**Background**

Steam power stations need a spare pleated steel oil filter cartridge for the hydraulic and lubricating oil of their turbines. A fitter changes it with the line shut off, every six months or when the clogging indicator trips. Dirty oil enters at the housing's head and surrounds the cartridge. Clean oil leaves through a spigot in the head. The bypass valve belongs to the housing.

**Goals**

- Filter 200 litres a minute to 10 micrometres(c), beta 1000, to ISO 16889.
- Offer at least 0.6 m² of free filter area.
- Keep oil below 3 m/s in the gap round the cartridge and in its outlet.
- Survive a 10.3 bar (150 psi) difference from outside, to ISO 2941.
- Pass the ISO 2942 bubble test.
- Push on and pull off by hand, with the seal coming away with the old cartridge.
- If it is fitted the wrong way round, the bowl must not close.

**Constraints**

- Spigot: plain, 44.5 mm across and 10 mm long from a flat shoulder, including a 2 mm lead-in at 20 degrees.
- Bowl: 85 mm bore, with 478 mm from the shoulder to its floor when closed. Nothing in it presses on the cartridge.
- Mass: at most 1.3 kg dry.
- Mineral oil from -10 to +100 °C, with traces of water.
- Volume: 6,000 a year. It is a middle-priced spare: cost matters, but a leak costs the user more.
- The maker is a sheet-metal and filter-element shop. It has no blade pleater, and its tumbler is too short for long parts. Assembly is by hand.

# The design

## What the bowl and the oil demand

Full flow is 3.33 million mm³/s. Below 3 m/s it needs 1,111 mm² between cartridge and bowl, so the cartridge may be at most 76 mm across in the 85 mm bore. I take 75 mm. The gap is then 1,257 mm² and the oil moves at 2.65 m/s.

The length is 476.4 mm, which leaves 1.6 mm to the bowl's floor. The seal must work anywhere in that float.

At 10.3 bar (1.03 MPa) there are two main loads:

- **Crushing:** the pressure presses the medium inward all round.
- **End thrust:** 1.03 × π × 44.5² / 4 = 1.6 kN pushes the cartridge onto its shoulder. Inside the cartridge the core may carry more, but never more than the pressure over the whole 75 mm cap, 4.55 kN.

## Choices weighed

| Question | Chosen | Alternative | Why it loses |
|---|---|---|---|
| Seal on the spigot | O-ring squeezed radially | Flat gasket on the shoulder | Until pressure builds, nothing presses the cartridge up, and it can drop 1.6 mm |
| Seal groove | Turned ring welded into a pressed cap | Whole end turned from thick tube | About 0.27 kg of steel for a 0.05 kg end |
| Core wall | 1.2 mm | 0.8 mm | Buckling pressure falls with thickness cubed, from about 28 to 8 bar |
| Closed end | 0.8 mm sheet with a cone | Flat 0.8 mm disc | 0.75 × 1.03 × 23.8² / 0.8² = 680 MPa |
| Metal | Stainless 304 | Pre-plated carbon steel sheet | Hole edges punched after plating would be bare in wet oil |

## Fitting enough medium round the core

A smooth wrap 73 mm across has only 0.11 m², so the pleats must multiply that. The pack runs from a 50 mm core to 73 mm outside, with pleats about 11.5 mm deep.

Five webs are folded as one, 0.7 mm thick in all. Wire cloth on each side carries the glass microfibre paper and keeps drainage paths open. A thin polyester scrim on each face of the paper separates it from the wire. Every fold has a 0.35 mm inside radius to spare the glass.

A root fold is 2.1 mm wide, and the fold centres lie on a 52 mm circle. At most 77 pleats fit there, and about 57 would give 0.6 m². I use 72, which leaves 0.17 mm between neighbouring roots on the clean side. One pleat is lost to the side seam, so the free area is 71 × 23.3 mm × 461 mm = 0.76 m².

## A core that resists crushing

The core is a perforated tube 50 mm outside, with 5 mm holes staggered at 8 mm. The perforated field is 35% open.

- **Hoop stress:** 1.03 × 25 / 1.2 = 21 MPa in plain sheet. It is 57 MPa if only the 3 mm webs in each 8 mm pitch carry it.
- **Buckling:** a plain tube gives 193,000 × 1.2³ / (4 × 0.91 × 24.4³) = 6.3 MPa, or 63 bar. The holes leave a little under half the stiffness, so I estimate 28 bar, to be tested.
- **End load:** a row of holes leaves 76 mm² of metal. Even 4.55 kN gives only 60 MPa there.

A 2 mm wall would add about 0.3 kg and break the mass limit.

The first holes start 7.3 mm from each end, clear of the epoxy. A plain strip along the weld takes the side seam.

## A seal that leaves with the cartridge

The bought O-ring is 44 × 2.5 mm nitrile. Its groove floor is 48.5 mm across, so on the spigot the ring has 2.0 mm of depth. That is 20% squeeze, and the ring fills 4.9 / (2.0 × 3.3) = 74% of the groove. With the cartridge dropped by 1.6 mm, the groove ends 5.7 mm from the shoulder, still on the spigot's plain 8 mm.

The retainer's square wall backs the ring when the cartridge is pushed on. The cap's lip, with a 45 mm bore, holds it when the cartridge is pulled off. The retainer's 44.8 mm bore guides the spigot.

The core stands on the retainer's shoulder, and the retainer bears on the lip, so thrust passes metal to metal. The rim's flat is only 0.1 mm wide beside its rounded corner. If that flat took all 1.6 kN, it would see 105 MPa. But the core may bring up to 4.55 kN to the retainer, and that would be about 300 MPa, above annealed 304's yield of about 205 MPa. The weld's share must be worked out before release; if it can't carry the rest, the collar and rim must be made wider.

## A closed end that refuses the spigot

The blind cap's cone rises at 30 degrees into the core, so pressure puts it in tension. Its hoop stress is 1.03 × 23.3 / (0.8 × 0.5) = 60 MPa. Bending at the edges adds to that and is to be tested.

Because the cone is shallow, the spigot enters it by only about 1.4 mm. A reversed cartridge therefore needs about 485 mm, and the bowl has 478.

## A metal path for the outer cloth's charge

Turbine oil often charges up in glass paper. The inner wire cloth presses on the core, which stands on metal. The outer cloth's ends are set in epoxy, so alone it would have no sure path to earth, and sparks could burn the medium or light oil mist in trapped air.

An earth link therefore joins the outer cloth to the outlet cap. It is a stainless strip 0.2 mm thick and about 8 mm wide, welded to the outside of the skirt. It steps in over the rim and is welded to three pleat tips. It stands 0.2 mm proud of the cap and takes less than 2 mm² of the 1,257 mm² gap.

## How each piece is made

| Piece | Material | Process | What it asks of the shape |
|---|---|---|---|
| Outlet cap | Stainless 304 | Blank, draw, pierce, tumble | One thickness, 0.8 mm inside radii, no undercut |
| Seal retainer | Stainless 304 | Turn from tube | Groove, bore and shoulder cut in one chucking |
| Earth link | Stainless 304, annealed | Blank, form in one stroke, tumble | Thin enough to weld to fine wire; no sharp edge for the hand |
| Blind cap | Stainless 304 | Blank, draw in one stroke, tumble | Cone and ledge shallow enough to form with the skirt |
| Core | Stainless 304 | Cluster-punch flat, roll, butt-weld, planish, brush | Plain margins; burrs inward; brushed because it is too long to tumble |
| Pleat pack | Fabric: wire cloth, scrims, glass paper | Fold all webs in one pass on a feed-and-bend machine | Equal pleats, round folds |
| Side seam | Cast epoxy | Run in as paste and clamp | End flanks pointing outward |
| Two pottings | Cast epoxy | Dose into each cap | Level surface below the rim |
| O-ring | Nitrile rubber | Bought | Stock size |

At 6,000 a year, press tools for two simple caps are reasonable. The pottings need no mould, since the caps hold the epoxy.

## Assembly from the closed end up

1. Laser-weld the retainer into the outlet cap all round, so that no epoxy can reach the groove. Passivate.
2. Wrap the pack round the core with the end flanks over the core's weld, and bond the side seam.
3. Dose the blind cap, stand the pack on its ledge and cure.
4. Dose the upturned outlet cap, stand the core on the retainer's shoulder and cure in a squaring fixture.
5. Spot-weld the earth link to the skirt and the pleat tips with short capacitor pulses. The bubble test comes later, so it would show a hole burnt in the paper.
6. Fold the O-ring through the bore into its groove.
7. Bubble-test, dry and pack.

## Verdict on the brief

| Target | Verdict |
|---|---|
| 10 µm(c), beta 1000 at 200 l/min | To be tested |
| Free area 0.6 m² | Met: 0.76 m² |
| Oil below 3 m/s | Met in the cartridge: 2.65 m/s round the cap, 2.1 m/s in the 44.8 mm bore. The spigot's own bore isn't given; the buyer must confirm at least 37.7 mm |
| 10.3 bar collapse | To be tested; buckling estimated at 28 bar, load on the retainer's rim and weld still to be worked out |
| Bubble test | To be tested |
| Fitted by hand; seal leaves with cartridge | To be tested; the lip covers 1.75 mm of the groove's depth |
| Bowl stays open if reversed | Met: about 7 mm too long |
| Spigot and bowl fit | Met: 0.3 mm clearance on diameter in the guide bore; 75.2 × 476.4 mm overall with the earth link |
| 1.3 kg | Met: about 1.1 kg (webs 0.52, core 0.46, the rest 0.11) |
| Six months in oil with traces of water, -10 to +100 °C | To be tested, nitrile, epoxy and the polyester scrims above all |
| 6,000 a year, middle price | Not costed |

I accept these weak spots:

- With the spigot hard to one side, squeeze ranges from 14 to 26%.
- The clean-side gaps at the pleat roots are narrow, so pressure loss needs measuring.
- Glass paper cannot be cleaned, so the whole cartridge is thrown away.

Two more I don't accept. The load on the retainer's rim and weld is still to be worked out, and a sure earth from the outlet cap to the housing is still missing. At low flow the O-ring may hold the cap off the shoulder, and the outer cloth's charge then has no sure way out. Before release the path from cloth to housing must be measured, at low flow too. If it breaks there, a spring contact to the spigot has to be worked out, which the model below doesn't have.

design.py (build123d, millimetres) builds the pieces and their assembly, and ends with product, the parts list, where each made piece names the folder of its shop programs. Its other words: joins: how the copies of a body hold; order: each copy with the way it comes from, and how far; stands: false if it is held, hung or bolted down; mounted: what a wall, door or bench holds; part_of: the larger machine; in_place: wound, tied or threaded where it sits; yearly: how many are made in a year; spec: the ratings, loads, sizes and flows of such a product; tools: tool points with their payload.

FILE: design.py
"""Pleated oil filter element for a turbine's hydraulic or lubricating oil. Oil flows from outside in."""
from math import atan2, degrees, pi, radians, sqrt, tan

from build123d import *


# Pressed caps; z = 0 is a cap's outer face and the pack lies above it
CAP_D = 75
CAP_T = 0.8
CORNER_R = 0.8  # inside every drawn corner
SKIRT = 7
COLLAR_D = 52
COLLAR_H = 4
BORE = 45
CROWN_D, CONE_ANGLE = 16, 30  # the blind cap's cone bears the pressure in tension and is no socket for the spigot
LEDGE_D, RAMP = 54, 2  # the blind cap's seat for core and pleat roots, and its fall to the trough

# Radial seal in a static gland after ISO 3601-2: the ring is drawn free; on the spigot it is squeezed 20% and fills 74%
SPIGOT_D = 44.5  # the housing's outlet spigot
RING_BORE, RING_CORD = 44, 2.5
GROOVE_D, GROOVE_W, GROOVE_R = 48.5, 3.3, 0.2

# Pack and core, flush at both ends; the core stands on metal at each, which sets the length and earths it
BOND = 0.4  # epoxy under the pleat ends
PACK_Z = CAP_T + BOND
PACK_L = 470
LENGTH = 2 * PACK_Z + PACK_L + COLLAR_H
POT_LEVEL = SKIRT - 1.5  # from each cap's outer face

# Perforated core
CORE_D, CORE_T = 50, 1.2  # bears the collapse rating
CORE_MID_R = (CORE_D - CORE_T) / 2
HOLE_D, HOLE_PITCH = 5, 8  # staggered at 60 degrees, 35% open
ROW_PITCH = HOLE_PITCH * sqrt(3) / 2
HOLES_A_ROW, ROWS = 18, 66  # plain margins at the seam and in the epoxy
SEAM_ANGLE = 90  # the core's weld lies at the back, between the two pleat roots beside the side seam

# Turned seal retainer
RIM_D = COLLAR_D - 2 * CAP_T - 0.1  # slips into the collar
RIM_Z = CAP_T - COLLAR_H  # against the collar's lip
GUIDE_D = SPIGOT_D + 0.3
PILOT_D = CORE_D - 2 * CORE_T - 0.3  # centres the core, as does the foot of the blind cap's cone
NECK_Z = 8  # higher than the skirt, so that an overdose of epoxy stays out of the bore
LEAD_L, LEAD_DROP = 1.5, 0.4  # the neck's lead-in for the core

# Pleat pack: the webs from the dirty side to the clean one, each with its thickness
PLIES = [
    ("304 wire cloth, annealed, plain weave, 80 mesh, wire 0.08, aperture 0.24, 56% open, 250 g/m2", 0.16),
    ("polyester spunbond scrim, 15 g/m2", 0.04),
    ("glass microfibre paper, graded, resin-bound, beta 1000 at 10 micron(c) to ISO 16889, 75 g/m2", 0.3),
    ("polyester spunbond scrim, 15 g/m2", 0.04),
    ("304 wire cloth, annealed, plain weave, 100 mesh, wire 0.08, aperture 0.17, 47% open, 315 g/m2", 0.16),
]
PACK_T = sum(thickness for _, thickness in PLIES)
PACK_D = 73
PLEATS = 72
FOLD_R = PACK_T / 2  # inside each fold
ROOT_R = CORE_D / 2 - 0.05  # wrapped tight: the inner cloth presses on the core
EDGE_R, SEAM_R = 35, 36  # the webs' cut edges and the top of the resin over them

# One pleat, from the centres of its folds
HALF_PITCH = 180 / PLEATS
ROOT_CENTRE = Vector(ROOT_R + PACK_T + FOLD_R, 0).rotate(Axis.Z, -HALF_PITCH)
TIP_CENTRE = Vector(PACK_D / 2 - PACK_T - FOLD_R, 0)
SPAN = TIP_CENTRE - ROOT_CENTRE
LEG = sqrt(SPAN.length**2 - (PACK_T + 2 * FOLD_R) ** 2)
LEG_ANGLE = degrees(atan2(SPAN.Y, SPAN.X) - atan2(PACK_T + 2 * FOLD_R, LEG))
TIP_FOLD = 180 - 2 * LEG_ANGLE
ROOT_FOLD = TIP_FOLD - 2 * HALF_PITCH

# Middle lines (r, z) of the pressings
MID = CAP_T / 2
LEDGE_Z = MID + BOND
FOOT_R = PILOT_D / 2 - (CORNER_R + MID) * tan(radians(CONE_ANGLE / 2))
CROWN_Z = LEDGE_Z + (FOOT_R - CROWN_D / 2) * tan(radians(CONE_ANGLE))
SKIRT_LINE = [(CAP_D / 2 - MID, MID), (CAP_D / 2 - MID, SKIRT)]
OUTLET_LINE = [(0, MID - COLLAR_H), (COLLAR_D / 2 - MID, MID - COLLAR_H), (COLLAR_D / 2 - MID, MID), *SKIRT_LINE]
BLIND_LINE = [(0, CROWN_Z), (CROWN_D / 2, CROWN_Z), (FOOT_R, LEDGE_Z), (LEDGE_D / 2, LEDGE_Z), (LEDGE_D / 2 + RAMP, MID), *SKIRT_LINE]

# Earth link: a thin strip from the outlet cap's skirt, over its rim, to the outer cloth
LINK_T, LINK_BEND = 0.2, 0.4  # the bend is the middle line's radius
LINK_ARC = 12  # degrees round the cap, about 8 mm: it crosses three pleat tips
LINK_OUT_R, LINK_IN_R = (CAP_D + LINK_T) / 2, (PACK_D + LINK_T) / 2
LINK_LINE = [(LINK_OUT_R, 2.5), (LINK_OUT_R, SKIRT + 0.3), (LINK_IN_R, SKIRT + 1.3), (LINK_IN_R, 15)]

ON_BASE = (Align.CENTER, Align.CENTER, Align.MIN)
FROM_LEFT = (Align.MIN, Align.CENTER)


def pressing(line, bore=0):
    """A round shell of sheet along a middle line, with a pierced bore or none."""
    with BuildPart() as shell:
        with BuildSketch(Plane.XZ):
            with BuildLine():
                FilletPolyline(line, radius=CORNER_R + MID)
            trace(line_width=CAP_T)
        revolve(axis=Axis.Z)
        if bore:
            Hole(bore / 2)
    return shell.part


def make_outlet_cap():
    """The collar holds the retainer, and its lip is the outer side of the seal's groove."""
    return pressing(OUTLET_LINE, BORE)


def make_earth_link():
    """Carries the outer cloth's charge to the outlet cap"""
    with BuildPart() as link:
        with BuildSketch(Plane.XZ):
            with BuildLine():
                FilletPolyline(LINK_LINE, radius=LINK_BEND)
            trace(line_width=LINK_T)
        revolve(axis=Axis.Z, revolution_arc=LINK_ARC)
    return link.part


def make_seal_retainer():
    """The groove's floor and its square wall on the clean side; a shoulder seats the core and a neck centres it."""
    wall_z = RIM_Z + GROOVE_W
    with BuildPart() as retainer:
        with BuildSketch(Plane.XZ) as section:
            Polygon((GROOVE_D / 2, RIM_Z), (RIM_D / 2, RIM_Z), (RIM_D / 2, PACK_Z), (PILOT_D / 2, PACK_Z),
                    (PILOT_D / 2, NECK_Z - LEAD_L), (PILOT_D / 2 - LEAD_DROP, NECK_Z), (GUIDE_D / 2, NECK_Z),
                    (GUIDE_D / 2, wall_z), (GROOVE_D / 2, wall_z), align=None)
            fillet(section.vertices().group_by(Axis.Y)[1], GROOVE_R)
            fillet(section.vertices().group_by(Axis.Y)[0].sort_by(Axis.X)[-1], CORNER_R)
        revolve(axis=Axis.Z)
    return retainer.part


def make_blind_cap():
    """Shuts the lower end; the bypass valve is the housing's"""
    return pressing(BLIND_LINE)


def make_o_ring():
    with BuildPart() as ring:
        Torus((RING_BORE + RING_CORD) / 2, RING_CORD / 2)
    return ring.part


def core_holes():
    """(way round from opposite the seam, height) of each hole, on the sheet's middle."""
    return [((i - (HOLES_A_ROW - 1) / 2 + (row % 2 - 0.5) / 2) * HOLE_PITCH, PACK_L / 2 + (row - (ROWS - 1) / 2) * ROW_PITCH)
            for row in range(ROWS) for i in range(HOLES_A_ROW)]


def make_core():
    """Rolled from perforated sheet; the butt weld along +x is planished flush."""
    with BuildPart() as core:
        with BuildSketch():
            Circle(CORE_D / 2)
            Circle(CORE_D / 2 - CORE_T, mode=Mode.SUBTRACT)
        extrude(amount=PACK_L)
        with Locations([Rot(Z=180 + degrees(s / CORE_MID_R)) * Pos(CORE_MID_R, 0, z) * Rot(Y=90) for s, z in core_holes()]):
            Cylinder(HOLE_D / 2, 2 * CORE_T, mode=Mode.SUBTRACT)
    return core.part


def leg_start(depth):
    """Where the first leg leaves its root fold, at a depth from the clean face."""
    return ROOT_CENTRE + Vector(0, FOLD_R + PACK_T - depth).rotate(Axis.Z, LEG_ANGLE)


def star(depth):
    """The area inside the pleated surface at a depth from the clean face."""
    with BuildLine() as pleat:
        rise = PolarLine(leg_start(depth), LEG, LEG_ANGLE)
        tip = JernArc(rise @ 1, rise % 1, FOLD_R + depth, TIP_FOLD)
        fall = Line(tip @ 1, tip @ 1 + LEG * (tip % 1))
        JernArc(fall @ 1, fall % 1, FOLD_R + PACK_T - depth, -ROOT_FOLD)
    with BuildSketch() as area:
        make_face([edge.rotate(Axis.Z, 2 * HALF_PITCH * i) for i in range(PLEATS) for edge in pleat.edges()])
    return area.sketch


def pack_section():
    """The pleated webs curled into a tube; along +x their two end flanks lie face to face, edges outward."""
    with BuildSketch() as section:
        add(star(PACK_T))
        add(star(0), mode=Mode.SUBTRACT)
        with Locations((EDGE_R, 0)):
            Rectangle(PACK_D / 2, 2 * pi * EDGE_R / PLEATS, align=FROM_LEFT, mode=Mode.SUBTRACT)
    return section.sketch


def seam_section():
    """The bond line between the end flanks, from the core's plain margin out to the bead over their edges."""
    flank = FOLD_R + PACK_T / 2
    with BuildSketch() as section:
        Polygon((CORE_MID_R, ROOT_CENTRE.Y), (ROOT_CENTRE.X, -flank), (EDGE_R, -flank),
                (EDGE_R, flank), (ROOT_CENTRE.X, flank), (CORE_MID_R, -ROOT_CENTRE.Y), align=None)
        with Locations((EDGE_R, 0)):
            Rectangle(SEAM_R - EDGE_R, 2 * (FOLD_R + PACK_T), align=FROM_LEFT)
        add(pack_section(), mode=Mode.SUBTRACT)
        Circle(CORE_D / 2, mode=Mode.SUBTRACT)
    return section.sketch


def make_pleat_pack():
    """Outer mesh, filter medium and inner mesh, pleated together; drawn as one sheet without weave or pores"""
    with BuildPart() as pack:
        extrude(pack_section(), amount=PACK_L, dir=(0, 0, 1))
    return pack.part


def make_side_seam():
    """Epoxy that bonds the end flanks over the pleats' whole depth and soaks into their webs"""
    with BuildPart() as seam:
        extrude(seam_section(), amount=PACK_L, dir=(0, 0, 1))
    return seam.part


def potting(seat_r, ramp):
    """Epoxy between core and skirt, round the ends of pack and seam; its floor falls from the core's seat"""
    skirt_r = CAP_D / 2 - CAP_T
    with BuildPart() as bed:
        with BuildSketch(Plane.XZ) as trough:
            Polygon((CORE_D / 2, PACK_Z), (seat_r, PACK_Z), (seat_r + ramp, CAP_T), (skirt_r, CAP_T),
                    (skirt_r, POT_LEVEL), (CORE_D / 2, POT_LEVEL), align=None)
            fillet(trough.vertices().group_by(Axis.Y)[0].sort_by(Axis.X)[-1], CORNER_R)
        revolve(axis=Axis.Z)
        with BuildSketch(Plane.XY.offset(PACK_Z)):
            add([pack_section(), seam_section()])
        extrude(amount=SKIRT, mode=Mode.SUBTRACT)
    return bed.part


def make_lower_potting():
    return potting(LEDGE_D / 2, RAMP)


def make_upper_potting():
    return potting(RIM_D / 2, 0)


if __name__ == "__main__":
    foot = Rot(Z=SEAM_ANGLE)
    pack = foot * Pos(Z=PACK_Z)
    head = foot * Pos(Z=LENGTH - COLLAR_H) * Rot(X=180)
    assembly = Compound(children=[
        foot * make_blind_cap(),  # Blind cap-1
        foot * make_lower_potting(),  # Lower potting-1
        pack * make_core(),  # Core-1
        pack * make_pleat_pack(),  # Pleat pack-1
        pack * make_side_seam(),  # Side seam-1
        head * make_upper_potting(),  # Upper potting-1
        head * make_seal_retainer(),  # Seal retainer-1
        head * make_outlet_cap(),  # Outlet cap-1
        head * Rot(Z=180 - LINK_ARC / 2) * make_earth_link(),  # Earth link-1
        head * Pos(Z=RIM_Z + GROOVE_W / 2) * make_o_ring(),  # O-ring-1
    ])

POTTED = ["Core-1", "Pleat pack-1", "Side seam-1"]
COLLAPSE_BAR = 10.3  # the rated difference, from outside in
BRIGHT, DULL = "#d8dbde bright stainless steel", "#8c8c8a matt stainless steel"
UP, DOWN = [0, 0, 1], [0, 0, -1]

product = {
    "name": "Pleated oil filter element",
    "yearly": 6000,
    "part_of": "turbine oil filter",
    "stands": False,
    "mounted": ["Outlet cap-1"],  # it hangs on the housing's spigot, with the collar against a shoulder
    "pieces": {
        "Outlet cap": {"folder": "outlet_cap", "material": "stainless steel 304", "finish": BRIGHT},
        "Earth link": {"folder": "earth_link", "material": "stainless steel 304", "finish": BRIGHT},
        "Seal retainer": {"folder": "seal_retainer", "material": "stainless steel 304", "finish": "stainless steel"},
        "Blind cap": {"folder": "blind_cap", "material": "stainless steel 304", "finish": BRIGHT},
        "Core": {"folder": "core", "material": "stainless steel 304", "finish": "stainless steel"},
        "Pleat pack": {"folder": "pleat_pack", "material": "fabric", "finish": DULL},  # the wire cloths, scrims and glass paper of PLIES
        "Side seam": {"folder": "side_seam", "material": "cast epoxy", "finish": "grey plastic"},
        "Lower potting": {"folder": "lower_potting", "material": "cast epoxy", "finish": "grey plastic"},
        "Upper potting": {"folder": "upper_potting", "material": "cast epoxy", "finish": "grey plastic"},
        "O-ring": {"bought": f"ORING {RING_BORE}x{RING_CORD}", "material": "rubber NBR", "finish": "black rubber"},
    },
    "spec": {
        "size": [CAP_D, CAP_D + LINK_T, LENGTH],  # the earth link stands proud at the front
        "grams": 1100,  # the pack is 0.78 m2 of webs at 670 g/m2
        "micron": 10, "beta": 1000, "litres_a_minute": 200, "collapse_bar": COLLAPSE_BAR,
        "mates": [["Seal retainer-1", f"spigot {SPIGOT_D}", [0, 0, LENGTH], UP]],  # a plain round spigot with a lead-in, of no standard size
        "swap": {"pull": DOWN, "grip": "Blind cap-1", "release": "the housing's bowl", "live": False, "tools": True},
        "loads": [{"in": "Core-1", "bar": COLLAPSE_BAR},  # for the hoop stress; it acts from outside, where the core buckles at 28 bar
                  {"on": "Blind cap-1", "newtons": round(COLLAPSE_BAR / 10 * pi * SPIGOT_D**2 / 4), "way": UP}],  # the core carries it to the collar
        "flows": [{"of": "mineral oil", "bar": COLLAPSE_BAR, "in": [0, -CAP_D / 2, LENGTH / 2], "out": [0, 0, LENGTH - COLLAR_H]}],  # through the webs' pores
    },
    "joins": [
        ["Seal retainer-1", "Outlet cap-1", "weld"],  # laser-welded all round at the collar's mouth, so that no epoxy reaches the groove
        ["Earth link-1", "Outlet cap-1", "weld"],  # its other end is spot-welded to the pack's outer wire cloth
        *[["Side seam-1", copy, "glue"] for copy in ["Pleat pack-1", "Core-1"]],
        *[["Lower potting-1", copy, "glue"] for copy in ["Blind cap-1", *POTTED]],
        *[["Upper potting-1", copy, "glue"] for copy in ["Outlet cap-1", "Seal retainer-1", *POTTED]],
    ],
    "order": [
        {"group": "pack", "steps": [
            {"put": ["Core-1"]},
            {"put": ["Pleat pack-1"], "in_place": "wound"},  # the open pleated web is wrapped once round the core
            {"put": ["Side seam-1"], "in_place": "poured"},
        ]},
        {"group": "body", "steps": [
            {"put": ["Blind cap-1"]},
            {"put": ["Lower potting-1"], "in_place": "poured"},
            {"put": ["@pack"], "from": UP, "travel": 30},  # stood on the ledge in the wet epoxy, and cured
        ]},
        {"put": ["Outlet cap-1"]},  # from here on the element is upside down
        {"put": ["Seal retainer-1"], "from": DOWN, "travel": 15},
        {"put": ["Upper potting-1"], "in_place": "poured"},  # dosed only when the lower end has cured
        {"put": ["@body"], "from": DOWN, "travel": 20},  # stood on the retainer's shoulder, and cured in a fixture that holds it square
        {"put": ["Earth link-1"], "from": [0, -1, 0], "travel": 15},  # spot-welded to skirt and pleat tips, after the cure
        {"put": ["O-ring-1"], "from": UP, "travel": 10},  # folded through the bore, after the cure
    ],
}
